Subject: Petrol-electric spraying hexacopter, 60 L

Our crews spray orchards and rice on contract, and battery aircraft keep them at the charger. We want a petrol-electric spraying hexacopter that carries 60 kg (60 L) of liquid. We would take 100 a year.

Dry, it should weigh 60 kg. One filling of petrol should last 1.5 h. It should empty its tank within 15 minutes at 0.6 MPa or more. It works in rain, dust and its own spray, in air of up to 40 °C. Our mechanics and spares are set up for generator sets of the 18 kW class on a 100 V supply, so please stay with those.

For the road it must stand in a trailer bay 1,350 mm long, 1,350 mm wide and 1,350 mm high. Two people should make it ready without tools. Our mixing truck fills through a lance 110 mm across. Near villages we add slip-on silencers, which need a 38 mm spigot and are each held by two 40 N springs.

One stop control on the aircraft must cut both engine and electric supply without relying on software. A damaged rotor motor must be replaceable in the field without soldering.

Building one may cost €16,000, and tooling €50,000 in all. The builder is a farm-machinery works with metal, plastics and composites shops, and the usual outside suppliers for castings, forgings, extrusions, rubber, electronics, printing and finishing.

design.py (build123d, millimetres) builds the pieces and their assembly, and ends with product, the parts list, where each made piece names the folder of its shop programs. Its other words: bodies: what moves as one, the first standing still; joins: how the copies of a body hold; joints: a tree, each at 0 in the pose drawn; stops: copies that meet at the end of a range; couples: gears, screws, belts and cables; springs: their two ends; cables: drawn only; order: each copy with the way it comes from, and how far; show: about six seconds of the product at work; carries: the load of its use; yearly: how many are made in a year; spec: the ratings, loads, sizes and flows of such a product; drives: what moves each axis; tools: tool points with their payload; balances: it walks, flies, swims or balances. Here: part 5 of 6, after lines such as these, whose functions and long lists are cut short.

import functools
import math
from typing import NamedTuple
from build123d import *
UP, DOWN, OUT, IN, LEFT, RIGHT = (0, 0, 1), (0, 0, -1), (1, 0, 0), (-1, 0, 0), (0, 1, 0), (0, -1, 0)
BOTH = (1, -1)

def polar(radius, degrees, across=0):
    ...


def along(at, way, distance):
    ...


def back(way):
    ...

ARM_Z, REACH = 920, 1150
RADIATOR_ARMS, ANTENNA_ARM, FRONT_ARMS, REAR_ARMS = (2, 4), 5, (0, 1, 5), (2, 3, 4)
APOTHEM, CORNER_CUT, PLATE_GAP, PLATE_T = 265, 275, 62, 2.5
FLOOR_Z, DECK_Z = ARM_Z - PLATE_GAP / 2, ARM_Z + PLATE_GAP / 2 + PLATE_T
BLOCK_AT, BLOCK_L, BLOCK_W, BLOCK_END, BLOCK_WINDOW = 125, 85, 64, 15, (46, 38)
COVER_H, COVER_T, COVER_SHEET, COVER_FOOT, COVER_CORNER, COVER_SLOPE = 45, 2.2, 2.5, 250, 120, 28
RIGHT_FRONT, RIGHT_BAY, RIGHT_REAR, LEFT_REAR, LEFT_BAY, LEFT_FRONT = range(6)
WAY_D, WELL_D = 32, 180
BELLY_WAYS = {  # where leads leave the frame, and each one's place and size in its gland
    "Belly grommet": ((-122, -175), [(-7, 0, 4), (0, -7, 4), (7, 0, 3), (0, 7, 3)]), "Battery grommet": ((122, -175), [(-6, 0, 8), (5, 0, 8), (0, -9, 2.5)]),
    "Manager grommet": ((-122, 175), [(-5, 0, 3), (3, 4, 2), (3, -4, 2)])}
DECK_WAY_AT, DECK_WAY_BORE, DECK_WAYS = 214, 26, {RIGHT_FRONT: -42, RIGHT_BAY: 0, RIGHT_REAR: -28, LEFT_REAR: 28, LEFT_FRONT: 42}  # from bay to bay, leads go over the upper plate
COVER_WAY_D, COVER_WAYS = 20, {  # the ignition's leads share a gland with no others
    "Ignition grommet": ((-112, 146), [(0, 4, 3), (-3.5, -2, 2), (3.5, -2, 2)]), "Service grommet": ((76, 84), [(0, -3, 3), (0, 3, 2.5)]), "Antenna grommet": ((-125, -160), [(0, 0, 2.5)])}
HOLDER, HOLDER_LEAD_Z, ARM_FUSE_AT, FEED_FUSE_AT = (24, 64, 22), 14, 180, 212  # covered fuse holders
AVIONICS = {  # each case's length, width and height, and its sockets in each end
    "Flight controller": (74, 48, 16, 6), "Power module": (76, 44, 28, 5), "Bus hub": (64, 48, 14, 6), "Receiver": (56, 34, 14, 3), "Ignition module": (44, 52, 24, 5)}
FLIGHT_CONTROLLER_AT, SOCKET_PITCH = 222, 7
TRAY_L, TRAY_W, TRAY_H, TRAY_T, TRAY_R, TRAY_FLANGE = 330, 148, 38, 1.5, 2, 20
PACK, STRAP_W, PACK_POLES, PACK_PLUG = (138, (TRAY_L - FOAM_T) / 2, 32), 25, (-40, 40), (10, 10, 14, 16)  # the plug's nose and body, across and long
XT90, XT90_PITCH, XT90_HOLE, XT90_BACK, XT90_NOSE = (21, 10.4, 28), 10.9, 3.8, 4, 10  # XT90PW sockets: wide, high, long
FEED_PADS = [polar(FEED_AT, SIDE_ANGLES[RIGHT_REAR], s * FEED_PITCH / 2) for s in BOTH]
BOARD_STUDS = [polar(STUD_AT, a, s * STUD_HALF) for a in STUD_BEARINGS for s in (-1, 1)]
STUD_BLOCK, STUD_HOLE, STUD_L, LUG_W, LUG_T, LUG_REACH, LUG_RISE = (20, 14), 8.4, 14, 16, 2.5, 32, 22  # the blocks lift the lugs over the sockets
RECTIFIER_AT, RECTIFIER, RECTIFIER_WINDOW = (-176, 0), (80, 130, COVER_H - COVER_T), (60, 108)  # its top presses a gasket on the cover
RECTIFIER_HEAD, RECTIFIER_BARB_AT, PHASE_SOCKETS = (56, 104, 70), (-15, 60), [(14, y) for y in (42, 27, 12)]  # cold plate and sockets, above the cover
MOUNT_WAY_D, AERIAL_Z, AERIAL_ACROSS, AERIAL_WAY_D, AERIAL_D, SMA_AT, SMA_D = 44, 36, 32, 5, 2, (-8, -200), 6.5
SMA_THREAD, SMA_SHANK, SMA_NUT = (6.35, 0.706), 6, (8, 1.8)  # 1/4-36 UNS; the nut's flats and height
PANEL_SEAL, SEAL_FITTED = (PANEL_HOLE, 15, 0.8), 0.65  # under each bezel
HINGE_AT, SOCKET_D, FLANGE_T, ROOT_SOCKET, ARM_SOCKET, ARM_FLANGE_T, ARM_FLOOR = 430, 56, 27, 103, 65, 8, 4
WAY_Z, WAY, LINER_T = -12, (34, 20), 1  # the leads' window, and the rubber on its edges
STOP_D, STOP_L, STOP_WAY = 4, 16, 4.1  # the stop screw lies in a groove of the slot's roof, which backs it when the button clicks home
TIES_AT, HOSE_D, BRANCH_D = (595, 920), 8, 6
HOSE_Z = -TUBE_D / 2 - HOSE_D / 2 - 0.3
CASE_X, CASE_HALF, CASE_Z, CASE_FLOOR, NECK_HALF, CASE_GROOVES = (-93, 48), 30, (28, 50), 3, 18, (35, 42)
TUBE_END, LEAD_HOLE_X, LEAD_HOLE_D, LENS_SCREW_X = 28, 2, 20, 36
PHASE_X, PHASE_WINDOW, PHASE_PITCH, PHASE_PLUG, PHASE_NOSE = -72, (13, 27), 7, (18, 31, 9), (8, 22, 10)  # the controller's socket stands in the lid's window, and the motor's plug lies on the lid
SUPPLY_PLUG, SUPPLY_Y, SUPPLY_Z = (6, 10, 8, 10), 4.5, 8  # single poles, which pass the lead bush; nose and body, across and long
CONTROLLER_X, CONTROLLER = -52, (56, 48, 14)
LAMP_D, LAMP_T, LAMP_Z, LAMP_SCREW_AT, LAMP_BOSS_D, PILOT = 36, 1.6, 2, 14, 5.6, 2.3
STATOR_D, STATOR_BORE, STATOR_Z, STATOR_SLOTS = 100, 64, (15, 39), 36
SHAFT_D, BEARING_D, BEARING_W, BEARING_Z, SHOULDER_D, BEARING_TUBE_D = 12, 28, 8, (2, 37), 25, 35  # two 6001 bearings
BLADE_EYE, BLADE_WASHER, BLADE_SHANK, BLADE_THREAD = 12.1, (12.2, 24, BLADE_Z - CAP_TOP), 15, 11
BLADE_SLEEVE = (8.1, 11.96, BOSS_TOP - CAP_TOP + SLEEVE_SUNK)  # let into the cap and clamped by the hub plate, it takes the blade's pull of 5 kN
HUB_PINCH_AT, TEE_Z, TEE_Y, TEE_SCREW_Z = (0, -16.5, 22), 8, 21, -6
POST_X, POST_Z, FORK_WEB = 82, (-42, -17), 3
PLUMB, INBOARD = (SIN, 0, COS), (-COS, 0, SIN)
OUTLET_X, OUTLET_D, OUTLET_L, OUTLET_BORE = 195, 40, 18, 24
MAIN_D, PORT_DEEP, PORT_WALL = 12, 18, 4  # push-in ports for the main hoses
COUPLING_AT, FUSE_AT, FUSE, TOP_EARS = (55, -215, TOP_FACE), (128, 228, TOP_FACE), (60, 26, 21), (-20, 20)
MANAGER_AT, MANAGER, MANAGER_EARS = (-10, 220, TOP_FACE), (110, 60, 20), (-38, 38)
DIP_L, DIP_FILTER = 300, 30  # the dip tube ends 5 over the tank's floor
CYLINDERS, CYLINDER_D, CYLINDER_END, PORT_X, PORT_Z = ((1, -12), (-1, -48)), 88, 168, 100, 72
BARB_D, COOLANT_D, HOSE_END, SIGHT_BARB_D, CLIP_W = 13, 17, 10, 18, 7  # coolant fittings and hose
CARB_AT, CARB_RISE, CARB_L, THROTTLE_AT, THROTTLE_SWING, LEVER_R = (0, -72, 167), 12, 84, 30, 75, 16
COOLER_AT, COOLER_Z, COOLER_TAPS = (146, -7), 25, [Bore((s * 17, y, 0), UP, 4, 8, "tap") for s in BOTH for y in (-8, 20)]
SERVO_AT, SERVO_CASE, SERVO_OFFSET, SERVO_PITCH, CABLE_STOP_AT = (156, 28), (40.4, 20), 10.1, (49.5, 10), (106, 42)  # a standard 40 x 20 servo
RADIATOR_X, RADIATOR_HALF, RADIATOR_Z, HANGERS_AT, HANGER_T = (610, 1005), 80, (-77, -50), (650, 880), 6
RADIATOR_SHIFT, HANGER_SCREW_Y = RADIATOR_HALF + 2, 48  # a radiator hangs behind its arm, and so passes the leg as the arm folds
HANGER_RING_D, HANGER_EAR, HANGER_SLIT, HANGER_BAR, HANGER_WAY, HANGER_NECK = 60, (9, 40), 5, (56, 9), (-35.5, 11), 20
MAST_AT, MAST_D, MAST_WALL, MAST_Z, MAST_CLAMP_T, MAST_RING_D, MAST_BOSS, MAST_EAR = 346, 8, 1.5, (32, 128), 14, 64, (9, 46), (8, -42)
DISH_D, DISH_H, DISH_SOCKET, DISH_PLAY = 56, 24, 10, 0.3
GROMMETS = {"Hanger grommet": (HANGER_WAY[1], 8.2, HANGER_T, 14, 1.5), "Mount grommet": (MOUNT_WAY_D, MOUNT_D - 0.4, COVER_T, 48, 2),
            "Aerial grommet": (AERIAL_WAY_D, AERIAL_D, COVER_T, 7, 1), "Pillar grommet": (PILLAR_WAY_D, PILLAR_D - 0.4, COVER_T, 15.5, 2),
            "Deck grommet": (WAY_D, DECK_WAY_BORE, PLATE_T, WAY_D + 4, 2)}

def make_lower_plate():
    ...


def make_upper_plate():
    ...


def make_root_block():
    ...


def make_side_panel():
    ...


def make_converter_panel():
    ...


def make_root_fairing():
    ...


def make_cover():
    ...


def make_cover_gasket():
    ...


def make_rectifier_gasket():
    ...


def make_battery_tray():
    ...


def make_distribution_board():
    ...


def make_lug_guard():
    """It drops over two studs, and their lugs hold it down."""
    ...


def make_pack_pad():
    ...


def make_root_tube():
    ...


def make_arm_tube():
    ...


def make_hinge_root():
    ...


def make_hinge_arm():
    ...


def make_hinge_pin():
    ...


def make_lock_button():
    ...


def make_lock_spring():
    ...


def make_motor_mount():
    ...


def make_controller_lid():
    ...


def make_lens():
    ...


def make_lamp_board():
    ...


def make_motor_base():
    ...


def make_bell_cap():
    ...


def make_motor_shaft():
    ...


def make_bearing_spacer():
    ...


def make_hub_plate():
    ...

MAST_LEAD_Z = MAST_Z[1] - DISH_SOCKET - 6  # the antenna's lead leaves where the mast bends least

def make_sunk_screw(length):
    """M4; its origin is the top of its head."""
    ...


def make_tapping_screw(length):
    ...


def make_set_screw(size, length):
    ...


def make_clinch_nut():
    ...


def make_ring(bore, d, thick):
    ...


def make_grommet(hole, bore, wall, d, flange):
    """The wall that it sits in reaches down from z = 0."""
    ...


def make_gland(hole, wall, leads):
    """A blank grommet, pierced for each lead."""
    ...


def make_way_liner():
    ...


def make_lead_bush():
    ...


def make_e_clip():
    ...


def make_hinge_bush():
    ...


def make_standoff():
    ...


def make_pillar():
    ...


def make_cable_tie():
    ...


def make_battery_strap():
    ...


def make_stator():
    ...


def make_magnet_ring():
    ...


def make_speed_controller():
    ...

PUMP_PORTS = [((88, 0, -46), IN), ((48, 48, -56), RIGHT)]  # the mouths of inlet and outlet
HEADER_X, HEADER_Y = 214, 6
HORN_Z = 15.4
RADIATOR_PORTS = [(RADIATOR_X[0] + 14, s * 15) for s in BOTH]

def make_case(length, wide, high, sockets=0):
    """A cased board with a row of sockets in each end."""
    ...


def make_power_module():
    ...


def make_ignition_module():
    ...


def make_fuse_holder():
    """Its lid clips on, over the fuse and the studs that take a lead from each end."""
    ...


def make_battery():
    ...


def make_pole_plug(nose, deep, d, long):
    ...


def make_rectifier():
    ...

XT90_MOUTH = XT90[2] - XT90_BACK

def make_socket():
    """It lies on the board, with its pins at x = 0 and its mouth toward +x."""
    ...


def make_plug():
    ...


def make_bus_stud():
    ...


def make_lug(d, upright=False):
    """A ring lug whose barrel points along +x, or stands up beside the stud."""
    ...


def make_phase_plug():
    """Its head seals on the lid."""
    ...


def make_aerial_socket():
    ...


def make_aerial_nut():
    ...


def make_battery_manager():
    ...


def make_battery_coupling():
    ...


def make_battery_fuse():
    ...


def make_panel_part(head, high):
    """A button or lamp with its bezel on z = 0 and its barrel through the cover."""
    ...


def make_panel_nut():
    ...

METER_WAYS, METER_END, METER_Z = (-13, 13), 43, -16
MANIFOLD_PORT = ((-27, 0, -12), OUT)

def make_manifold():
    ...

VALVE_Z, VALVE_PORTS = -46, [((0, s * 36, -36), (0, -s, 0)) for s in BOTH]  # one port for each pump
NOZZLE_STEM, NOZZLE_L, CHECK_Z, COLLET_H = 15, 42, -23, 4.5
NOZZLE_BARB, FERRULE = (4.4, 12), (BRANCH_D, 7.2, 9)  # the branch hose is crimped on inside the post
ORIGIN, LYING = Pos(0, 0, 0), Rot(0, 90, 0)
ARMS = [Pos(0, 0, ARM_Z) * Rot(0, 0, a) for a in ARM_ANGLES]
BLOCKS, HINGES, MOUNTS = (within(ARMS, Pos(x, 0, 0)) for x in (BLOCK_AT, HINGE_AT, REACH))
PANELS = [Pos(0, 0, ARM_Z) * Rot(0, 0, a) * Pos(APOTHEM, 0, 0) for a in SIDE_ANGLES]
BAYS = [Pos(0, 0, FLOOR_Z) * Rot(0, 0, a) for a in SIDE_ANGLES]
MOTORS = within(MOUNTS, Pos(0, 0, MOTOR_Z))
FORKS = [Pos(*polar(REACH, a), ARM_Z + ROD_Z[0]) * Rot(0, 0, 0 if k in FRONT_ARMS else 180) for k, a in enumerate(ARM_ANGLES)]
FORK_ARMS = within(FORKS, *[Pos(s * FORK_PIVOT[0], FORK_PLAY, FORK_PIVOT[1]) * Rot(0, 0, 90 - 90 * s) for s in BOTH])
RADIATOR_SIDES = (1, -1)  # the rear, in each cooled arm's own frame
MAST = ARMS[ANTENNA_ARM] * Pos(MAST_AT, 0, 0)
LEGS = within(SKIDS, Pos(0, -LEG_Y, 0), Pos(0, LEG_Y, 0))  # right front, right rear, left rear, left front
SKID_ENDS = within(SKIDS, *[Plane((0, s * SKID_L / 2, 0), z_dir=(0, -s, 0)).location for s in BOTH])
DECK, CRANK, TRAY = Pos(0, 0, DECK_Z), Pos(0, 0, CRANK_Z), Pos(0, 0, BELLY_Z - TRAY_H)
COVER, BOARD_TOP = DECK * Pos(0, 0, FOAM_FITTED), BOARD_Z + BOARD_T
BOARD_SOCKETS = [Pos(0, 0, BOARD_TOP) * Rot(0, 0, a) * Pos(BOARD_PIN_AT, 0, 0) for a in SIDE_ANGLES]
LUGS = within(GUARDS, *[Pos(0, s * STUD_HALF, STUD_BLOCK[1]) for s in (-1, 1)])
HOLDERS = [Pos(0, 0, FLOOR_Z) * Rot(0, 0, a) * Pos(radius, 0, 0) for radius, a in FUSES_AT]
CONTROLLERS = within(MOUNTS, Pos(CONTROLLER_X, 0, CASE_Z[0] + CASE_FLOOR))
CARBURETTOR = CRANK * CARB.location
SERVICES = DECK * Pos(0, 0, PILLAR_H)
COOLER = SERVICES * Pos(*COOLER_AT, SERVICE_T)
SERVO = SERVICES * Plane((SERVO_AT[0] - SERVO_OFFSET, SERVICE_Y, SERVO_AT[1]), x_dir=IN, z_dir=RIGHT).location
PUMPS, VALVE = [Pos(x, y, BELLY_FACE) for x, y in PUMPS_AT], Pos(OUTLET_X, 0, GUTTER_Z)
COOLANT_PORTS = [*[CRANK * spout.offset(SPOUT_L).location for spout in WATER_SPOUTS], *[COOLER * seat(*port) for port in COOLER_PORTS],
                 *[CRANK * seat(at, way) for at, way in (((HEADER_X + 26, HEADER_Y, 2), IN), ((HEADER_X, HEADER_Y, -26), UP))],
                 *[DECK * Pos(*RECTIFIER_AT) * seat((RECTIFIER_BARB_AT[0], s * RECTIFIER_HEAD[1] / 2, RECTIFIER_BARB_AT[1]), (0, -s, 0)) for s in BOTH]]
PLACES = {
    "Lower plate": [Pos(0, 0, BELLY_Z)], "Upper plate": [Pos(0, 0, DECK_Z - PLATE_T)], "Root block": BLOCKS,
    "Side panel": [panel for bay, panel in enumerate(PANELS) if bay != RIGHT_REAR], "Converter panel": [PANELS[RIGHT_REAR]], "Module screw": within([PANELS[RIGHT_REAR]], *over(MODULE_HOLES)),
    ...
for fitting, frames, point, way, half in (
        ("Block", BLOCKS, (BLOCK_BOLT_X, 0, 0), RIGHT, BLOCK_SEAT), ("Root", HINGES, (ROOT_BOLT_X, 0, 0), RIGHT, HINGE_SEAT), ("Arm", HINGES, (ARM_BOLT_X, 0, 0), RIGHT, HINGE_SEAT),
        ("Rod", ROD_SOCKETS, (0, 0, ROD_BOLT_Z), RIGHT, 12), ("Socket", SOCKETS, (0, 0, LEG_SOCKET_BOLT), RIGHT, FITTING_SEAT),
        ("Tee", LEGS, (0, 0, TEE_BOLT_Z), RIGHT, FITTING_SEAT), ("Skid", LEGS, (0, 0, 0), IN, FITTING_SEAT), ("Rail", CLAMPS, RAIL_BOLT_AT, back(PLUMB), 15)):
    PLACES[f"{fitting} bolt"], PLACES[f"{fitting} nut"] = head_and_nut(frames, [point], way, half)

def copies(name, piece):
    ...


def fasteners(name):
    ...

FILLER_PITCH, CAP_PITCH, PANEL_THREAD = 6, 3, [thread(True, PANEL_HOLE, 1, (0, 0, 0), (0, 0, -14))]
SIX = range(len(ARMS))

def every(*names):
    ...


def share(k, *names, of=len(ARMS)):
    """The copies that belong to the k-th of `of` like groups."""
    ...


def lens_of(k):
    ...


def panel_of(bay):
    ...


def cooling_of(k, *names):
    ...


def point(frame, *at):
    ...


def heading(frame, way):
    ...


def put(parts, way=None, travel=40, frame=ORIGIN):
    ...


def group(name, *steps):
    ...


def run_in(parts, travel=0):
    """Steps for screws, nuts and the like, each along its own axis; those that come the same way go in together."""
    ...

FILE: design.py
def arm_steps(k):
    n, frame, fork = k + 1, ARMS[k], FORKS[k]

    def own(*names):
        return share(k, *names)

    outer, inner = own("Bearing outer ring"), own("Bearing inner ring")
    cooling = [put([copy], OUT, 560, frame) for copy in cooling_of(k, "Radiator hanger")]
    if cooling:
        cooling += [*run_in(cooling_of(k, "Hanger pinch screw", "Hanger grommet")), put(cooling_of(k, "Radiator"), DOWN, 30), *run_in(cooling_of(k, "Radiator screw", "Radiator hose end")),
                    *run_in(cooling_of(k, "Radiator clip"))]
    mast = [put(every("Mast clamp"), IN, 30, frame), *run_in(every("Mast pinch screw"))] if k == ANTENNA_ARM else []
    return [
        group(f"bell {n}", put(own("Bell cap")), put(own("Magnet ring"), DOWN, 10)),
        group(f"motor {n}", put(own("Motor base")), put([outer[0], inner[0]], DOWN, 15), put(own("Bearing spacer"), UP), put([outer[1], inner[1]], UP, 12),
              put(own("Motor shaft"), DOWN, 70), put(own("Stator"), UP), put(own("Shim"), UP, 25), put([f"@bell {n}"], UP, 60)),
        group(f"lamp {n}", put([lens_of(k)]), put(own("Lamp board"), IN, 25, frame), *run_in(own("Lamp screw"))),
        *[group(f"jet {i + 1}", put(share(i, "Nozzle body", "Nozzle cap", of=12)), put(share(i, "Branch end", of=12), UP, 14), put(share(i, "Branch ferrule", of=12), UP, 14)) for i in (2 * k, 2 * k + 1)],
        *[group(f"nozzle {i + 1}", put(share(i, "Fork arm", of=12)), put([f"@jet {i + 1}"], DOWN, 30), *run_in(share(i, "Post lock screw", of=12))) for i in (2 * k, 2 * k + 1)],
        group(f"fork {n}", put(own("Fork hub")), put([f"@nozzle {2 * k + 1}"], DOWN, 30), put([f"@nozzle {2 * k + 2}"], DOWN, 30), *run_in(own("Fork spring")),
              *run_in(own("Fork screw"), 25), put(own("Hose tee", "Tee collet", "Feed collet"), LEFT, 20, fork), *run_in(own("Tee screw"))),
        group(f"root {n}", put(own("Hinge root")), put(own("Root liner"), OUT, 10, frame)),
        group(f"arm {n}", put(own("Hinge arm")), *run_in(own("Hinge bush")), put(own("Arm liner"), IN, 25, frame), put([f"@root {n}"], IN, 35, frame), put(own("Hinge pin"), LEFT, 70, frame),
              put(own("Pin clip"), DOWN, 15), put(own("Lock spring"), UP, 50), put(own("Lock button"), UP, 30), *run_in(own("Stop screw"), 18), *mast,
              put(own("Root tube"), IN, 80, frame), put(own("Root fairing"), IN, 210, frame), put(own("Arm tube"), OUT, 65, frame),
              *run_in(own("Root bolt", "Arm bolt")), *run_in(own("Root nut", "Arm nut")), *run_in(own("Root pinch screw", "Arm pinch screw")), *cooling,
              put(own("Motor mount"), OUT, 130, frame), *run_in(own("Mount lock screw")), *run_in(own("Mount pinch screw")), put(own("Speed controller", "Lead bush"), UP, 32),
              *run_in(own("Supply plug"), 11), put(own("Controller lid"), UP, 10), *run_in(own("Lid screw", "Sunk screw")), put([f"@motor {n}"], UP, 15), *run_in(own("Base screw", "Phase plug")),
              put([f"@lamp {n}"], OUT, 25, frame), *run_in(own("Lens screw")), put(own("Rod socket"), DOWN, 10), *run_in(own("Rod socket screw")),
              put(own("Drop rod"), DOWN, 45), *run_in(own("Rod bolt")), *run_in(own("Rod nut")), put([f"@fork {n}"], DOWN, 35), *run_in(own("Hub pinch screw")))]


def trestle(name, rail, legs):
    steps = [put([f"Rail-{rail}"]), put([f"Rail pad-{rail}"], UP, 15)]
    for i in legs:
        steps += [put(share(i, "Rail clamp", of=4), back(INBOARD), 45, LEGS[i]), *run_in(share(i, "Rail bolt", of=4)), *run_in(share(i, "Rail nut", of=4)),
                  put(share(i, "Leg", of=4), DOWN, 330, LEGS[i]), put(share(i, "Leg socket", of=4), UP, 50, LEGS[i]), put(share(i, "Skid tee", of=4), DOWN, 60, LEGS[i]),
                  *run_in(share(i, "Socket bolt", "Tee bolt", of=4)), *run_in(share(i, "Socket nut", "Tee nut", of=4))]
    return group(name, *steps, *run_in(share(legs[1], "Clamp screw", of=4)), *run_in(share(legs[1], "Clamp nut", of=4)))


ENGINE_SET = every("Engine", "Crankshaft", "Pickup", "Plug cap", "Carburettor", "Throttle lever", "Air filter")
ON_DOORS = {RIGHT_FRONT: ["Receiver"], RIGHT_REAR: ["Power module", "Module screw"], LEFT_FRONT: ["Bus hub"]}
ORDER = [
    *[group(f"exhaust {i + 1}", put(share(i, "Exhaust stub", of=2)), put(share(i, "Exhaust pipe", of=2), UP, 10), put(share(i, "Exhaust collar", of=2), UP, 15),
            *[put([hook], way, 10) for hook, way in zip(share(i, "Spring hook", of=2), (OUT, IN))]) for i in range(2)],
    group("header", put(every("Header bracket")), put(every("Overflow bottle", "Bottle cap"), RIGHT), put(every("Coolant filler"), RIGHT),
          put(every("Pressure cap"), UP, 12), put(every("Sight hose"), DOWN, 16), put(every("Sight clip")[1:], DOWN, 80), put(every("Sight clip")[:1], DOWN, 15),
          put(every("Coolant tee"), DOWN, 16), *run_in(every("Header screw"))),
    group("services", put(every("Service bracket")), put(every("Servo", "Servo horn"), RIGHT), *run_in(every("Servo screw", "Cable stop")), put(every("Coolant pump"), UP, 10),
          *run_in(every("Service screw"))),
    group("generator set", put(ENGINE_SET), *run_in(every("Bleed ring")), *run_in(every("Bleed screw")),
          put(every("Generator", "Generator rotor"), LEFT, 110), *run_in(every("Tie bolt")), put(every("Engine foot"), DOWN, 60),
          *run_in(every("Foot screw", "Exhaust gasket")), put(["@exhaust 1"], UP, 10), put(["@exhaust 2"], UP, 10), *run_in(every("Exhaust screw"), 195)),
    group("antenna", put(every("Mast")), put(every("Antenna dish"), UP, 15), put(every("Antenna"), UP, 10)),
    *[step for k in SIX for step in arm_steps(k)],
    group("board", put(every("Distribution board")), put(every("Arm socket", "Bus stud"), UP, 10)),
    *[group(f"door {k + 1}", put([panel_of(k)]), *run_in(share(k, "Clinch nut"), 4), *run_in(every(*ON_DOORS.get(k, ())))) for k in SIX],
    group("airframe", put(every("Lower plate")), *run_in(every(*BELLY_WAYS)), put(every("Root block", "Standoff", "Arm fuse", "Feed fuse"), UP, 10),
          *run_in(every("Lower block screw", "Standoff screw", "Holder screw")), put(["@board"], UP, 60), *run_in(every("Board screw")), put(every("Lug guard"), UP, 32),
          put(every("Rectifier lug", "Battery lug"), UP, 18), *run_in(every("Stud nut")), put(every("Battery tray", "Manifold"), DOWN, 10),
          *run_in(every("Tray screw", "Manifold screw")), *run_in(every("Tray nut", "Manifold nut")),
          *[step for k in SIX for step in (put([f"@arm {k + 1}"], OUT, 160, ARMS[k]), *run_in(share(k, "Block bolt")), *run_in(share(k, "Block nut")))],
          *[{"put": share(k, "Arm plug"), "path": [heading(BAYS[k], move) for move in ((XT90_NOSE + 2, 0, 0), (0, 0, 20), (190, 0, 0))]} for k in SIX],  # through its bay, as in service
          put(every("Flight controller"), UP, 60), *[put([f"@door {k + 1}"], OUT, 40, PANELS[k]) for k in SIX], *run_in(every("Panel screw"))),
    group("deck", put(every("Upper plate")), *run_in(every("Deck grommet")), put(every("Engine post", "Rectifier"), UP, 10), *run_in(every("Post screw", "Rectifier screw")),
          put(every("Cover gasket", "Rectifier gasket"), UP, 50)),
    group("cover", put(every("Cover")), *run_in(every("Mount grommet", "Pillar grommet", "Aerial grommet", *COVER_WAYS, "Aerial socket", "Panel seal")),
          *run_in(every("Start button", "Stop button", "Status lamp"), 22), *run_in(every("Panel nut", "Aerial nut"), 20)),
    group("rear pack", put(["Battery-1"]), *run_in(every("Pack pad"))),
    trestle("front trestle", 2, (0, 3)), trestle("rear trestle", 1, (1, 2)),
    group("fuel tank", put(every("Fuel tank")), *run_in(every("Fuel neck")), *run_in(every("Tank bush")),
          *run_in(every("Fuel pickup"), DIP_L + 5), *run_in(every("Fuel cap"), 22)),
    put(every("Spray tank")), *run_in(every("Filler neck", "Outlet neck")), *run_in(every("Tank insert"), 16), *[put(share(i, "Pump", "Pump rotor", of=2), DOWN, 10) for i in range(2)],
    put(every("Radar"), DOWN, 10), put(every("Flow meter"), LEFT, 10), put(every("Battery coupling", "Battery fuse", "Battery manager"), UP, 10), *run_in(every("Belly screw", "Top screw")),
    {**put(every("Outlet valve", "Valve lever"), DOWN, OUTLET_L), "lead": CAP_PITCH, "at": point(VALVE, 0, 0, 0)}, *run_in(every("Filler cap"), 25),
    put(["@front trestle"], RIGHT, 180), put(["@rear trestle"], LEFT, 180), *run_in(every("Rail spacer"), 25), *run_in(every("Tank screw")),
    put(every("Fuel cradle"), OUT, 130), *run_in(every("Clamp screw")[:4]), *run_in(every("Clamp nut")[:4]), *run_in(every("Fuel pad")),
    put(["@fuel tank"], OUT, 130), {"put": every("Fuel strap"), "in_place": "tied"},
    put(every("Skid"), RIGHT, 680), *run_in(every("Skid bolt")), *run_in(every("Skid nut")),
    *[put([copy], DOWN, travel, end) for name, travel in (("Skid sleeve", 270), ("Skid foot", 30)) for copy, end in zip(every(name), SKID_ENDS)],
    put(["@airframe"], UP, 60), *run_in(every("Leg screw")), put(["@deck"], UP, 30), *run_in(every("Upper block screw", "Pillar")), put(["@cover"], UP, 80), *run_in(every("Cover screw")),
    put(["@services"], UP, 10), put(every("Ignition module"), UP, 10), *run_in(every("Pillar screw")),
    *run_in(every("Rubber mount"), 32), put(["@generator set"], UP, 30), *run_in(every("Mount screw")),
    put(["@header"], OUT, 120), *run_in(every("Bracket screw", "Coolant hose end")), *run_in(every("Coolant clip")),
    put(["@antenna"], UP, 20), *run_in(every("Mast screw")),
    *[{"put": [pack], "path": [(0, s * 170, 0), (0, 0, -13), (0, s * 320, 0)]} for pack, s in zip(("@rear pack", "Battery-2"), BOTH)],
    {"put": every("Battery strap"), "in_place": "tied"}, *run_in(every("Pack plug")),
    {"put": every("Cable tie"), "in_place": "tied"}, put(every("Blade sleeve"), UP, 15), put(every("Blade washer"), UP, 15), put(every("Left blade", "Right blade"), UP, 40), put(every("Blade spring"), UP, 10),
    put(every("Hub plate"), UP, 10), *run_in(every("Shaft screw", "Hub screw")), *run_in(every("Blade bolt"), 28)]


# Cables and hoses

RED, DARK, BLUE, PALE, YELLOW = "#d8202a rubber", "black rubber", "#1f5ad8 rubber", "#d9dad6 plastic", "#f0a81e plastic"


def via(frame, *points, body="frame"):
    """Points of a cable in a frame; ((x, y, z), way) fixes its heading there."""
    return [(body, point(frame, *p[0]), heading(frame, p[1])) if len(p) == 2 else (body, point(frame, *p), None) for p in points]


def round_the_bend(before, after):
    """The middle of the arc between two points of a cable, where it turns sharply."""
    (p, u), (q, w) = ((Vector(at), Vector(way)) for _, at, way in (before, after))
    turn = u.get_angle(w)
    if turn < 60 or before[0] != after[0]:
        return []
    pull = (q - p).length / math.cos(math.radians(turn / 4)) ** 2
    return [(before[0], (p + q) / 2 + (u - w) * pull / 8, ((q - p) * 6 - (u + w) * pull).normalized())]


def cable(d, finish, *runs):
    stops = [stop for run in runs for stop in run]
    through = []
    for i, (body, at, way) in enumerate(stops):
        before, here, after = (Vector(stops[min(max(j, 0), len(stops) - 1)][1]) for j in (i - 1, i, i + 1))
        way = Vector(way) if way else sum((step.normalized() for step in (here - before, after - here) if step.length), Vector())
        stop = (body, here, way.normalized())
        through += [*(round_the_bend(through[-1], stop) if through else []), stop]
    return {"d": d, "finish": finish, "through": [[body, *[[round(v, 3) for v in values] for values in rest]] for body, *rest in through]}


def backward(run):
    return [(body, at, way and back(way)) for body, at, way in reversed(run)]


def port(name, end, number):
    """Out of a socket in one end (-1 or 1) of a cased board."""
    length, _, high, sockets = AVIONICS[name]
    y = (number - (sockets - 1) / 2) * SOCKET_PITCH
    return via(PLACES[name][0], *[((end * (length / 2 + x), y, high / 2), (end, 0, 0)) for x in (-4, 1)])


def from_controller(end, number):
    """Out of the flight controller, in a loop that lets it be drawn out, and up through the upper plate."""
    x, z = DECK_WAY_AT + 3.6 * (2.5 - number), DECK_Z - FLOOR_Z
    side = FLIGHT_CONTROLLER_AT + SOCKET_PITCH * (2.5 - number)
    return [*port("Flight controller", end, number), *via(BAYS[RIGHT_BAY], ((side, end * 54, 24), UP), (((side + x) / 2, end * 30, 41), (0, -end, 0)), ((x, end * 3, z - 2), UP),
                                                         ((DECK_WAY_AT - 24, end * 3, z + 30 - 3.6 * number), IN))]


def holder(frame, end):
    """Out of one end of a fuse's holder."""
    return via(frame, ((0, end * HOLDER[1] / 2, HOLDER_LEAD_Z), (0, end, 0)))


def down_the_arm(k, y, end, socket):
    """Under the cross bolts, through the fold's window, in waves that give it slack, and up into the controller's case."""
    waves = [((x, y, WAY_Z * (-1) ** i), OUT) for i, x in enumerate(range(HINGE_AT + 50, REACH - 100, 56))]
    return [*via(ARMS[k], *[((x, y, WAY_Z), OUT) for x in (BLOCK_AT + 20, HINGE_AT - FLANGE_T - 20)]), *via(ARMS[k], *waves, body=f"arm {k + 1}"),
            *via(MOUNTS[k], ((-22, y, WAY_Z), OUT), *[((LEAD_HOLE_X + end[0], end[1], z), UP) for z in (12, end[2])], body=f"arm {k + 1}"),
            *via(CONTROLLERS[k], ((CONTROLLER[0] / 2 + socket[0], socket[1], SUPPLY_Z), IN), body=f"arm {k + 1}")]


SIGNAL_WAYS = [  # the flight controller's socket for each arm, and the lead's way over the upper plate and down the well
    (-1, 4, [(120, -24, 14), (52, -52, 5), (4, -81, -17)]), (-1, 5, [(120, -13, 11), (80, -32, -2), (79, -53, -24)]), (1, 5, [(120, 10, 13), (85, 20, 0), (85, 36, -24)]),
    (1, 4, [(120, 20, 14), (52, 53, 5), (20, 82, -14)]), (1, 3, [(112, 7, 17), (-10, 40, 10), (-59, 52, -13)]), (-1, 3, [(110, -7, 22), (-10, -41, 11), (-62, -47, -12)])]

def arm_cables(k):
    arm, side, (end, socket, signal) = f"arm {k + 1}", 1 if k < 3 else -1, SIGNAL_WAYS[k]
    plus, minus = (via(BOARD_SOCKETS[k], ((XT90_MOUTH + 12, s * XT90_PITCH / 2, XT90[1] / 2), OUT)) for s in BOTH)
    under = [(595, 0, HOSE_Z), *([(r, 0, HANGER_WAY[0]) for r in HANGERS_AT] if k in RADIATOR_ARMS else [(760, 0, -58)]), (TIES_AT[1], 0, HOSE_Z)]
    outlet = PLACES["Manifold"][k // 3]
    fan = {0: [(207, -42, 869), (180, -130, 861), (129, -213, 860)], 1: [(209, -16, 873), (254, -99, 866)], 2: [(206, 29, 874), (253, 103, 866)]}[k % 3]
    return [
        cable(5, RED, plus, via(BAYS[k], (145, 44, 26), (170, 48, 19)), backward(holder(HOLDERS[k], 1))),
        cable(5, RED, holder(HOLDERS[k], -1), via(BAYS[k], (164, -50, 13), (103, -16, 11), (88, -36, 19)), down_the_arm(k, 3.6, (0, 3, 23), (SUPPLY_PLUG[3], SUPPLY_Y))),
        cable(5, DARK, minus, via(BAYS[k], (129, -8, 35), (111, -15, 58), (72, -37, 36)), down_the_arm(k, -3.6, (0, -3, 23), (SUPPLY_PLUG[3], -SUPPLY_Y))),
        cable(2.5, DARK, from_controller(end, socket), via(DECK, *signal), down_the_arm(k, -9.5, (1, -7.2, 30), (0, -12))),
        *[cable(3.5, DARK, via(MOTORS[k], ((PHASE_X + PHASE_PLUG[0] / 2, s * PHASE_PITCH, 3), OUT), ((-52.5, s * 4.5, 2.2), OUT), ((-42, s * 4.5, STATOR_Z[0] - 3.5), (0.1, 0, 1)), body=arm))
          for s in (-1, 0, 1)],
        *[cable(1.5, colour, via(MOUNTS[k], ((CONTROLLER_X + CONTROLLER[0] / 2, 12, 39 + s), OUT), ((-8, 10, 39 + s), OUT), *[((2 + s, 7.2, z), DOWN) for z in (28, 20)],
                                 ((22, 4, 2 * s), OUT), ((CASE_X[1] + LAMP_Z, 0, 2 * s), OUT), body=arm)) for s, colour in zip(BOTH, (DARK, RED))],
        cable(HOSE_D, PALE, via(outlet, *[((x, 13 * (k % 3 - 1), -12), OUT) for x in (6, 21)]), via(Rot(0, 0, 90 - 90 * side), *fan), via(ARMS[k], ((HINGE_AT - 30, 0, -62), OUT)),
              via(ARMS[k], (510, 0, -48), *[(p, OUT) for p in under], (1010, 0, -38), body=arm),
              via(MOUNTS[k], (-62, 0, -84), body=arm), via(FORKS[k], ((0, TEE_Y, TEE_Z + 20 + COLLET_H), DOWN), ((0, TEE_Y, TEE_Z + 12), DOWN), body=arm)),
        # each branch bows toward the middle of the aircraft: it is about 150 long, and needs 136 when its fork arm is turned down
        *[cable(BRANCH_D, PALE, via(FORKS[k], *[((s * x, TEE_Y, TEE_Z), (s, 0, 0)) for x in (17, 17 + COLLET_H)], ((s * 72, 52, TEE_Z - 1), (s, 0, -0.3)), body=arm),
                via(FORK_ARMS[2 * k + i], *[((POST_X, 0, POST_Z[0] + NOZZLE_STEM + NOZZLE_BARB[1] + z), DOWN) for z in (6, 0)], body=f"fork {k + 1}{'ab'[i]}"))
          for i, s in enumerate(BOTH)]]


def radiator_port(k, outer, rise):
    """From behind the arm's root, in a loop over the fold, down into a radiator's inner (0) or outer (1) port."""
    x, y = RADIATOR_PORTS[1 - outer]
    y = RADIATOR_SIDES[RADIATOR_ARMS.index(k)] * (RADIATOR_SHIFT + y)
    return [*via(ARMS[k], (HINGE_AT, y, 0)), *via(ARMS[k], ((x - 66, y, rise), OUT), ((x, y, RADIATOR_Z[1] + 14), DOWN), body=f"arm {k + 1}")]


def gland(name, number, way=DOWN):
    """Straight through one of the pierced grommets."""
    x, y, _ = {**BELLY_WAYS, **COVER_WAYS}[name][1][number]
    return via(PLACES[name][0], ((x, y, -1), way))


def to_the_belly(n):
    """The n-th lead out of the frame, down behind the left front leg and under the tank."""
    return [*gland("Belly grommet", n), *via(Pos(6 * n, 0, 0), (-138, -177, 837), (-191, -173, 774), (-215, -143, 642), (-201, -149, 563), (-150, -120, 545 + 6 * n))]


def to_the_manager(n):
    return [*gland("Manager grommet", n), *via(PLACES["Battery manager"][0], (-104 + 5 * n, -38 - 4 * (n > 1), 46 + 4 * n), (-68 + 5 * n, -24 + 7 * n, 42 + 3 * n), ((-46, -20 + 8 * n, MANAGER[2]), DOWN))]


def pole(number):
    """Into the barrel of one of the board's lugs."""
    return via(LUGS[number], ((LUG_REACH / 2, 0, LUG_RISE), DOWN) if number < 2 else ((LUG_REACH, 0, 4), IN))


def pack_lead(y, x):
    return via(TRAY, ((x, y * (TRAY_L / 2 + PACK_PLUG[3]), TRAY_T + PACK[2] / 2), (0, y, 0)))


def aerial(number):
    """Out through the cover's slope."""
    return via(PLACES["Aerial grommet"][number], ((0, 0, -4), UP), ((0, 0, 2), UP))


def coupling(end, z):
    return via(PLACES["Battery coupling"][0], ((end * 22, 0, z), OUT))


def fuse(end):
    return via(PLACES["Battery fuse"][0], ((end * FUSE[0] / 2, 0, FUSE[2] / 2), IN))


def tail(name, x=0):
    return via(PLACES[name][0], ((x, 0, -20), DOWN))


def plugged(frame, at, way):
    """Out of a push-in port."""
    return via(frame, *[(along(at, way, deep), back(way)) for deep in (PORT_DEEP, 0)])


def meter(number):
    """Up into one channel of the flow meter, and out at its top."""
    return [plugged(PLACES["Flow meter"][0], (METER_WAYS[number], s * METER_END, METER_Z), (0, -s, 0)) for s in (-1, 1)]


RECTIFIER_FACE, RECTIFIER_Z = RECTIFIER_AT[0] + RECTIFIER[0] / 2, DECK_Z + 20
RIGHT_SPOUT, LEFT_SPOUT, PUMP_IN, PUMP_OUT, TEE_IN, TEE_OUT, PLATE_IN, PLATE_OUT = (via(port, ((0, 0, 0), UP)) for port in COOLANT_PORTS)
FRONT_BAY, FEED_BAY, MANAGER_BAY, HUB_BAY = (BAYS[bay] for bay in (RIGHT_FRONT, RIGHT_REAR, LEFT_REAR, LEFT_FRONT))
CHARGE_END, AERIAL_ENDS = (-255, -192, 707), [(141, -232, 936), (-126, -246, 948)]
CABLES = [
    *[lead for k in SIX for lead in arm_cables(k)],
    # 100 V
    *[cable(9.5, DARK, via(CRANK, ((-92, 131 - 11 * i, 0), IN), (-150, 96 - 16 * i, -26 + 10 * i)), via(PLACES["Rectifier"][0], ((x, y, RECTIFIER_HEAD[2]), DOWN)))
      for i, (x, y) in enumerate(PHASE_SOCKETS)],
    *[cable(11, colour, via(ORIGIN, *[((x, BOARD_STUDS[i][1], RECTIFIER_Z), OUT) for x in (RECTIFIER_FACE, -88)]), pole(i)) for i, colour in enumerate((RED, DARK))],
    cable(8, RED, pack_lead(-1, -40), via(ORIGIN, (-33, -204, 859), (-10, -217, 841)), coupling(-1, 15.5)),
    cable(8, DARK, pack_lead(1, -40), via(PLACES["Battery manager"][0], ((-30, 4, MANAGER[2]), DOWN))),
    cable(8, DARK, via(PLACES["Battery manager"][0], ((-MANAGER[0] / 2, -8, MANAGER[2] / 2), IN)), via(ORIGIN, (-97, 193, 824), ((-106, 130, 830), RIGHT), ((-112, -130, 830), RIGHT), (-85, -190, 823), (-41, -213, 818)), coupling(-1, 5.5)),
    cable(8, RED, pack_lead(-1, 40), via(ORIGIN, ((68, -209, 860), OUT), (99, -191, 851), ((102, -130, 832), LEFT), ((112, 90, 832), LEFT), (159, 154, 827), ((185, 203, 823), LEFT)), fuse(1)),
    cable(8, RED, fuse(-1), via(ORIGIN, (52, 217, 848)), backward(pack_lead(1, 40))),
    cable(8, RED, coupling(1, 15.5), via(ORIGIN, (107, -203, 837)), gland("Battery grommet", 0, UP), via(FRONT_BAY, (191, 12, 38), (133, -1, 44), (92, -13, 33)), pole(2)),
    cable(8, DARK, coupling(1, 5.5), via(ORIGIN, (116, -196, 831)), gland("Battery grommet", 1, UP), via(FRONT_BAY, (196, 20, 39), (131, 17, 42), (93, 16, 33)), pole(3)),
    cable(5, RED, via(ORIGIN, ((*FEED_PADS[0], BOARD_TOP), UP)), via(FEED_BAY, (57, 10, 44), (124, 30, 47), (173, 55, 31), (199, 53, 20)), backward(holder(HOLDERS[-1], 1))),
    cable(5, RED, holder(HOLDERS[-1], -1), via(FEED_BAY, (230, -58, 15)), backward(port("Power module", -1, 4))),
    cable(5, DARK, via(ORIGIN, ((*FEED_PADS[1], BOARD_TOP), UP)), via(FEED_BAY, (60, -2, 47), (128, -3, 48), (170, -29, 39), (226, -63, 27)), backward(port("Power module", -1, 3))),
    # each pack's balance and thermistor lead, which also feeds the manager, and the manager's charging lead, a twisted pair with its plug
    cable(3, DARK, via(TRAY, ((-22, TRAY_L / 2, 12), LEFT)), via(PLACES["Battery manager"][0], ((-12, -22, MANAGER[2]), DOWN))),
    cable(3, DARK, via(TRAY, ((-60, -TRAY_L / 2, 12), RIGHT)), via(ORIGIN, (-76, -182, 849), ((-88, -140, 840), LEFT), ((-84, 120, 836), LEFT), (-69, 173, 848)),
          via(PLACES["Battery manager"][0], ((-24, -24, MANAGER[2]), DOWN))),
    *[cable(3, colour, via(PLACES["Battery manager"][0], ((-MANAGER[0] / 2, 12 + 2 * s, MANAGER[2] / 2), IN)),
            via(Pos(1.5 * s, 0, -1.5 * s), (-130, 196, 824), (-138, 120, 831), (-140, -120, 832), (-166, -184, 815)),
            via(Pos(*CHARGE_END), *[(x + 2 * s * u, 2 * s * v, z) for x, z, u, v in ((49, 71, 1, 0), (21, 58, 0, 1), (8, 23, -1, 0))], ((0, -2 * s, 0), (-0.3, 0, -1))))
      for s, colour in zip(BOTH, (RED, DARK))],
    cable(9, YELLOW, via(Pos(*CHARGE_END), (0, 0, 0), (-5, 0, -16))),
    # 48 V, 12 V and 5 V from the power module
    cable(3, DARK, port("Power module", -1, 0), via(FEED_BAY, (225, -69, 28), ((207, -35, 63), UP)), via(DECK, (141, 140, 27), (149, 70, 30), (164, 18, 30)), backward(from_controller(1, 0))),
    cable(3, DARK, port("Power module", -1, 1), via(FEED_BAY, (231, -58, 37), ((212, -18, 63), UP)), via(DECK, (105, 141, 21), (77, 95, 16)), gland("Service grommet", 0, UP),
          via(SERVICES, (85, 78, 21), (135, 48, 30)), via(COOLER, ((0, 29, COOLER_Z), RIGHT))),
    cable(3, DARK, port("Power module", 1, 0), via(FEED_BAY, (230, 56, 39), (207, 18, 33), ((209, -23, 63), UP)), via(DECK, (107, 160, 28), (0, 141, 21), (-86, 151, 18)),
          gland("Ignition grommet", 0, UP), backward(port("Ignition module", 1, 2))),
    *[cable(4, DARK, port("Power module", 1, 1 + i), via(FEED_BAY, *inside), via(DECK, *over_deck), via(HUB_BAY, *down), to_the_belly(i), via(PUMPS[1 - i], under, ((-70, 0, -18), OUT)))
      for i, (inside, over_deck, down, under) in enumerate((
          (((220, 65, 33), (202, 14, 28), ((218, -25, 63), UP)), ((109, 146, 30), (37, 57, 28), (-15, -98, 28), (-57, -176, 30)), (((207, 35, 63), DOWN), (208, 9, 35)), (-133, -16, -3)),
          (((222, 62, 26), (195, 19, 25), ((204, -28, 63), UP)), ((104, 133, 29), (35, 57, 20), (-11, -99, 24), (-48, -174, 31)), (((208, 40, 63), DOWN), (213, 12, 33)), (-119, -35, 20))))],
    # signals of the flight controller, and its standby supply from the battery manager
    cable(3, DARK, from_controller(1, 1), via(DECK, (111, 28, 28), (8, 100, 34), (-88, 142, 24)), via(MANAGER_BAY, ((209, 19, 63), DOWN)), to_the_manager(0)),
    cable(3, DARK, from_controller(1, 2), via(DECK, (110, 16, 26), (-11, 54, 22), ((RECTIFIER_FACE, 38, 13), IN))),
    cable(3, DARK, from_controller(-1, 1), via(DECK, (158, -26, 26), (123, -121, 24), (41, -168, 27), (-38, -195, 27)), via(HUB_BAY, ((211, 52, 63), DOWN), (236, 55, 43)), backward(port("Bus hub", 1, 0))),
    cable(3, DARK, from_controller(-1, 0), via(DECK, (158, -32, 28), (132, -127, 22), (92, -182, 23)), via(FRONT_BAY, ((211, -32, 63), DOWN), (211, 9, 35), (237, 47, 37)), backward(port("Receiver", 1, 0))),
    # the hub's sensors and lamp
    cable(2, DARK, tail("Status lamp"), via(DECK, (-40, -215, 15)), via(HUB_BAY, ((217, 52, 63), DOWN), (239, 50, 43)), backward(port("Bus hub", 1, 1))),
    cable(2.5, DARK, via(MAST, ((0, 0, MAST_Z[1] - DISH_SOCKET + DISH_H), DOWN), ((0.5, 0, MAST_LEAD_Z + 5), DOWN), ((-7, 0, MAST_LEAD_Z - 2), (-1, 0, -0.5)), (-18, 0, 84)),
          via(ARMS[ANTENNA_ARM], (294, 2, 71), (243, 22, 92)), gland("Antenna grommet", 0), via(DECK, (-120, -165, 23)), via(HUB_BAY, ((216, 32, 63), DOWN), (217, -11, 37), (238, -48, 43)),
          backward(port("Bus hub", -1, 0))),
    cable(2.5, DARK, via(PLACES["Fuel pickup"][0], ((-10, 0, 12), IN)), via(ORIGIN, (216, -76, 836), (162, -135, 836), (137, -181, 855)), gland("Battery grommet", 2, UP),
          via(FRONT_BAY, (208, -1, 30), ((204, -40, 63), UP)), via(DECK, (42, -194, 23), (-41, -200, 20)), via(HUB_BAY, ((207, 50, 63), DOWN), (236, 54, 37)), backward(port("Bus hub", 1, 2))),
    cable(3, DARK, port("Bus hub", -1, 3), via(HUB_BAY, (239, -51, 30), (209, -27, 25)), to_the_belly(2), via(PLACES["Radar"][0], (-83, -38, 5), ((-34, -14, -12), OUT))),
    cable(3, DARK, port("Bus hub", -1, 2), via(HUB_BAY, (236, -54, 37), (203, -35, 27)), to_the_belly(3), via(ORIGIN, (-114, 39, 560), (-70, 189, 569), (-23, 291, 616)),
          via(PLACES["Flow meter"][0], ((-27, -14, -16), OUT))),
    # the receiver's aerials, two of them with a sleeve at the tip
    cable(AERIAL_D, DARK, port("Receiver", -1, 0), via(FRONT_BAY, (243, -44, 41), ((214, -38, 63), UP), (217, -34, 86)), aerial(0), via(ORIGIN, (125, -233, 980), (AERIAL_ENDS[0], DOWN))),
    cable(AERIAL_D, DARK, port("Receiver", -1, 1), via(FRONT_BAY, (240, -49, 37), ((220, -51, 63), UP)), via(DECK, (39, -212, 24), (-55, -201, 27)), aerial(1), via(ORIGIN, (-111, -239, 989), (AERIAL_ENDS[1], DOWN))),
    *[cable(3.5, DARK, via(ORIGIN, at, along(at, DOWN, 30))) for at in AERIAL_ENDS],
    cable(2, DARK, port("Receiver", -1, 2), via(FRONT_BAY, (238, -51, 32), ((214, -52, 63), UP)), via(DECK, (38, -206, 19)), via(PLACES["Aerial socket"][0], ((0, 0, -SMA_SHANK), UP))),
    # start, stop and the remote kill
    cable(2, DARK, tail("Start button"), via(DECK, (72, -165, 10), (23, -97, 31), (-43, 79, 34), (-96, 140, 19)), via(MANAGER_BAY, ((217, 25, 63), DOWN)), to_the_manager(1)),
    cable(2, DARK, tail("Stop button", 3), via(DECK, (122, -140, 8), (96, -81, 21), (2, 1, 33), (-103, 139, 25)), via(MANAGER_BAY, ((205, 23, 63), DOWN)), to_the_manager(2)),
    cable(2, DARK, tail("Stop button", -3), via(DECK, (126, -140, 12), (99, -79, 23), (7, 8, 24), (-102, 132, 14)), gland("Ignition grommet", 2, UP), backward(port("Ignition module", 1, 1))),
    cable(2, DARK, port("Receiver", 1, 2), via(FRONT_BAY, (239, 43, 28), (219, 3, 36), ((211, -36, 63), UP)), via(DECK, (52, -174, 21), (11, -100, 30), (-54, 77, 30), (-105, 123, 27)),
          gland("Ignition grommet", 1, UP), backward(port("Ignition module", 1, 3))),
    # the governor's servo and spark cut
    cable(2.5, DARK, via(SERVO, ((SERVO_CASE[0] / 2 - SERVO_OFFSET, 0, -20), OUT)), via(SERVICES, (86, 99, 27)), gland("Service grommet", 1), via(DECK, (59, 82, 18), (-60, 67, 12), ((RECTIFIER_FACE, 52, 13), IN))),
    cable(2, DARK, port("Ignition module", -1, 4), via(DECK, ((RECTIFIER_AT[0] + 10, RECTIFIER_HEAD[1] / 2, 58), RIGHT))),
    # screened pickup and plug leads, which stay above the cover
    cable(3, DARK, via(CRANK, ((-51, -143, -18), DOWN)), via(DECK, (-22, -146, 87), (-13, -124, 61), (-43, -50, 51), (-117, 25, 56)), backward(port("Ignition module", -1, 2))),
    cable(3, RED, via(CRANK, ((51, -143, -18), DOWN)), via(DECK, (21, -145, 86), (0, -125, 61), (-32, -43, 53), (-115, 28, 54)), backward(port("Ignition module", -1, 1))),
    cable(7, DARK, port("Ignition module", -1, 3), via(DECK, (-154, 49, 75), (-148, 0, 80), (-168, -35, 94)), via(CRANK, ((-CYLINDER_END - 22, CYLINDERS[1][1], -24), UP))),
    cable(7, DARK, port("Ignition module", -1, 0), via(DECK, (-122, 25, 75), (-46, -42, 66), (68, -91, 53), (163, -90, 56), (194, -51, 78)), via(CRANK, ((CYLINDER_END + 22, CYLINDERS[0][1], -24), UP))),
    # throttle and fuel
    cable(4, DARK, via(PLACES["Servo horn"][0], ((0, LEVER_R, HORN_Z), (-0.8, 0.6, 0)), body="servo horn"), via(PLACES["Cable stop"][0], *[((x, 0, HORN_Z), IN) for x in (5, -5)]),
          via(ORIGIN, (72, 54, 1042), (97, -59, 1031), (108, -126, 1047), (89, -167, 1092), (108, -158, 1190), (112, -135, 1290)),
          via(CARBURETTOR, *[((-38, y, THROTTLE_AT + LEVER_R), RIGHT) for y in (46, 14)]),
          via(PLACES["Throttle lever"][0], ((-38, *polar(LEVER_R, 90 + THROTTLE_SWING / 2)), RIGHT), body="throttle")),
    cable(7, "#a8a294 plastic", via(PLACES["Fuel pickup"][0], ((0, 0, 34), UP)),
          via(ORIGIN, (277, -69, 924), (253, -97, 989), (194, -121, 1048), (168, -129, 1139), (140, -126, 1240)), via(CARBURETTOR, ((0, 44, 46), RIGHT))),
    # coolant: overflow; pump, right radiator, filler, left radiator, rectifier, left and right cylinder
    cable(8, DARK, via(CRANK, *[((x, HEADER_Y, 130), OUT) for x in (176, HEADER_X - 24)])),
    cable(COOLANT_D, RED, PUMP_OUT, via(ORIGIN, (241, 5, 1013), (274, 113, 982), (289, 195, 949)), radiator_port(RADIATOR_ARMS[0], 0, 52)),
    cable(COOLANT_D, RED, TEE_IN, via(ORIGIN, ((280, 12, 1074), (0, 0.3, -1)), (272, 62, 1020), (262, 145, 991), (270, 230, 949)), radiator_port(RADIATOR_ARMS[0], 1, 20)),
    cable(COOLANT_D, BLUE, TEE_OUT, via(ORIGIN, (216, 40, 1025), (192, 149, 1009), (69, 243, 1007), (-105, 264, 980), (-233, 273, 937)), radiator_port(RADIATOR_ARMS[1], 1, 20)),
    # this one bows to the rear: it is 565 long, and so bends on 3.5 diameters as its arm folds
    cable(COOLANT_D, BLUE, PLATE_IN, via(ORIGIN, (-188, 150, 1012), (-205, 220, 988), (-265, 250, 944)), radiator_port(RADIATOR_ARMS[1], 0, 20)),
    cable(COOLANT_D, BLUE, LEFT_SPOUT, via(ORIGIN, (-115, -138, 1082), (-160, -121, 1036)), backward(PLATE_OUT)),
    cable(COOLANT_D, BLUE, RIGHT_SPOUT, via(ORIGIN, (111, -128, 1081), (135, -101, 1046)), backward(PUMP_IN)),
    # spray: from the valve to each pump, and on through the flow meter to its manifold
    *[cable(MAIN_D, PALE, plugged(VALVE, *outlet), backward(plugged(pump, *PUMP_PORTS[0]))) for outlet, pump in zip(VALVE_PORTS, PUMPS)],
    cable(MAIN_D, PALE, plugged(PUMPS[0], *PUMP_PORTS[1]), via(ORIGIN, (88, 250, 511)), backward(meter(1)[0])),
    cable(MAIN_D, PALE, plugged(PUMPS[1], *PUMP_PORTS[1]), via(ORIGIN, (86, 64, 443), (74, 140, 448), (55, 256, 514)), backward(meter(0)[0])),
    cable(MAIN_D, PALE, meter(1)[1], via(ORIGIN, (83, 284, 819), (98, 201, 859), (98, 116, 868), (85, 23, 874)), backward(plugged(PLACES["Manifold"][0], *MANIFOLD_PORT))),
    cable(MAIN_D, PALE, meter(0)[1], via(ORIGIN, (7, 298, 805), (-66, 257, 835), (-101, 196, 844), (-102, 120, 853), (-84, 25, 870)), backward(plugged(PLACES["Manifold"][1], *MANIFOLD_PORT)))]


if __name__ == "__main__":
    assembly = Compound(children=[
        *copies("Lower plate", make_lower_plate()),  # Lower plate
        *copies("Upper plate", make_upper_plate()),  # Upper plate
        *copies("Root block", make_root_block()),  # Root block
        *copies("Side panel", make_side_panel()),  # Side panel
        *copies("Converter panel", make_converter_panel()),  # Converter panel
        *copies("Clinch nut", make_clinch_nut()),  # Clinch nut
        *copies("Cover", make_cover()),  # Cover
        *copies("Cover gasket", make_cover_gasket()),  # Cover gasket
        *copies("Rectifier gasket", make_rectifier_gasket()),  # Rectifier gasket
        *copies("Mount grommet", make_grommet(*GROMMETS["Mount grommet"])),  # Mount grommet
        *copies("Aerial grommet", make_grommet(*GROMMETS["Aerial grommet"])),  # Aerial grommet
        *copies("Aerial socket", make_aerial_socket()),  # Aerial socket
        *copies("Aerial nut", make_aerial_nut()),  # Aerial nut
        *copies("Pillar grommet", make_grommet(*GROMMETS["Pillar grommet"])),  # Pillar grommet
        *copies("Deck grommet", make_grommet(*GROMMETS["Deck grommet"])),  # Deck grommet
        *copies("Ignition grommet", make_gland(COVER_WAY_D, COVER_T, COVER_WAYS["Ignition grommet"][1])),  # Ignition grommet
        *copies("Service grommet", make_gland(COVER_WAY_D, COVER_T, COVER_WAYS["Service grommet"][1])),  # Service grommet
        *copies("Antenna grommet", make_gland(COVER_WAY_D, COVER_T, COVER_WAYS["Antenna grommet"][1])),  # Antenna grommet
        *copies("Belly grommet", make_gland(WAY_D, PLATE_T, BELLY_WAYS["Belly grommet"][1])),  # Belly grommet
        *copies("Battery grommet", make_gland(WAY_D, PLATE_T, BELLY_WAYS["Battery grommet"][1])),  # Battery grommet
        *copies("Manager grommet", make_gland(WAY_D, PLATE_T, BELLY_WAYS["Manager grommet"][1])),  # Manager grommet
        *copies("Pillar", make_pillar()),  # Pillar
        *fasteners("Pillar screw"),  # Pillar screw
        *fasteners("Holder screw"),  # Holder screw
        *fasteners("Module screw"),  # Module screw
        *fasteners("Lower block screw"),  # Lower block screw
        *fasteners("Upper block screw"),  # Upper block screw
        *fasteners("Panel screw"),  # Panel screw
        *fasteners("Cover screw"),  # Cover screw
        *copies("Root fairing", make_root_fairing()),  # Root fairing
        *copies("Battery tray", make_battery_tray()),  # Battery tray
        *fasteners("Tray screw"),  # Tray screw
        *fasteners("Tray nut"),  # Tray nut
        *copies("Battery", make_battery()),  # Battery
        *copies("Pack plug", make_pole_plug(*PACK_PLUG)),  # Pack plug
        *copies("Pack pad", make_pack_pad()),  # Pack pad
        *copies("Battery manager", make_battery_manager()),  # Battery manager
        *copies("Battery strap", make_battery_strap()),  # Battery strap
        *copies("Battery coupling", make_battery_coupling()),  # Battery coupling
        *copies("Battery fuse", make_battery_fuse()),  # Battery fuse
        *fasteners("Top screw"),  # Top screw
        *copies("Distribution board", make_distribution_board()),  # Distribution board
        *copies("Standoff", make_standoff()),  # Standoff
        *fasteners("Standoff screw"),  # Standoff screw
        *fasteners("Board screw"),  # Board screw
        *copies("Arm socket", make_socket()),  # Arm socket
        *copies("Arm plug", make_plug()),  # Arm plug
        *copies("Bus stud", make_bus_stud()),  # Bus stud
        *copies("Rectifier lug", make_lug(11, upright=True)),  # Rectifier lug
        *copies("Battery lug", make_lug(8)),  # Battery lug
        *copies("Lug guard", make_lug_guard()),  # Lug guard
        *copies("Arm fuse", make_fuse_holder()),  # Arm fuse
        *copies("Feed fuse", make_fuse_holder()),  # Feed fuse
        *fasteners("Stud nut"),  # Stud nut
        *copies("Flight controller", make_case(*AVIONICS["Flight controller"])),  # Flight controller
        *copies("Power module", make_power_module()),  # Power module
        *copies("Bus hub", make_case(*AVIONICS["Bus hub"])),  # Bus hub
        *copies("Receiver", make_case(*AVIONICS["Receiver"])),  # Receiver
        *copies("Ignition module", make_ignition_module()),  # Ignition module
        *copies("Rectifier", make_rectifier()),  # Rectifier
        *fasteners("Rectifier screw"),  # Rectifier screw
        *copies("Start button", make_panel_part(15, 4)),  # Start button
        *copies("Stop button", make_panel_part(15, 4)),  # Stop button
        *copies("Status lamp", make_panel_part(16, 5)),  # Status lamp
        *copies("Panel seal", make_ring(*PANEL_SEAL)),  # Panel seal
        *copies("Panel nut", make_panel_nut()),  # Panel nut
        *copies("Manifold", make_manifold()),  # Manifold
        *fasteners("Manifold screw"),  # Manifold screw
        *fasteners("Manifold nut"),  # Manifold nut
        *copies("Root tube", make_root_tube()),  # Root tube
        *copies("Hinge root", make_hinge_root()),  # Hinge root
        *copies("Hinge arm", make_hinge_arm()),  # Hinge arm
        *copies("Arm tube", make_arm_tube()),  # Arm tube
        *copies("Hinge pin", make_hinge_pin()),  # Hinge pin
        *copies("Pin clip", make_e_clip()),  # Pin clip
        *copies("Hinge bush", make_hinge_bush()),  # Hinge bush
        *copies("Lock button", make_lock_button()),  # Lock button
        *copies("Lock spring", make_lock_spring()),  # Lock spring
        *copies("Stop screw", make_set_screw(STOP_D, STOP_L)),  # Stop screw
        *fasteners("Root pinch screw"),  # Root pinch screw
        *fasteners("Arm pinch screw"),  # Arm pinch screw
        *copies("Cable tie", make_cable_tie()),  # Cable tie
        *copies("Root liner", make_way_liner()),  # Root liner
        *copies("Arm liner", make_way_liner()),  # Arm liner
        *copies("Motor mount", make_motor_mount()),  # Motor mount
        *fasteners("Mount pinch screw"),  # Mount pinch screw
        *copies("Speed controller", make_speed_controller()),  # Speed controller
        *copies("Controller lid", make_controller_lid()),  # Controller lid
        *fasteners("Mount lock screw"),  # Mount lock screw
        *copies("Lead bush", make_lead_bush()),  # Lead bush
        *copies("Supply plug", make_pole_plug(*SUPPLY_PLUG)),  # Supply plug

        *copies("Phase plug", make_phase_plug()),  # Phase plug
        *copies("Sunk screw", make_sunk_screw(12)),  # Sunk screw
        *fasteners("Lid screw"),  # Lid screw
        *fasteners("Base screw"),  # Base screw
        *copies("Red lens", make_lens()),  # Red lens
        *copies("Green lens", make_lens()),  # Green lens
        *copies("Lamp board", make_lamp_board()),  # Lamp board
        *copies("Lamp screw", make_tapping_screw(9.5)),  # Lamp screw
        *copies("Lens screw", make_tapping_screw(9.5)),  # Lens screw
        *copies("Motor base", make_motor_base()),  # Motor base
        *copies("Stator", make_stator()),  # Stator
        *copies("Bearing outer ring", make_ring(17.3, BEARING_D, BEARING_W)),  # Bearing outer ring
        *copies("Bearing inner ring", make_ring(SHAFT_D, 17.1, BEARING_W)),  # Bearing inner ring
        *copies("Bearing spacer", make_bearing_spacer()),  # Bearing spacer
        *copies("Motor shaft", make_motor_shaft()),  # Motor shaft
        *copies("Shim", make_ring(SHAFT_D, 18, 1)),  # Shim
        *copies("Bell cap", make_bell_cap()),  # Bell cap
        *copies("Magnet ring", make_magnet_ring()),  # Magnet ring
        *copies("Hub plate", make_hub_plate()),  # Hub plate
        *fasteners("Shaft screw"),  # Shaft screw
        *fasteners("Hub screw"),  # Hub screw
        *copies("Blade washer", make_ring(*BLADE_WASHER)),  # Blade washer
        *copies("Blade sleeve", make_ring(*BLADE_SLEEVE)),  # Blade sleeve
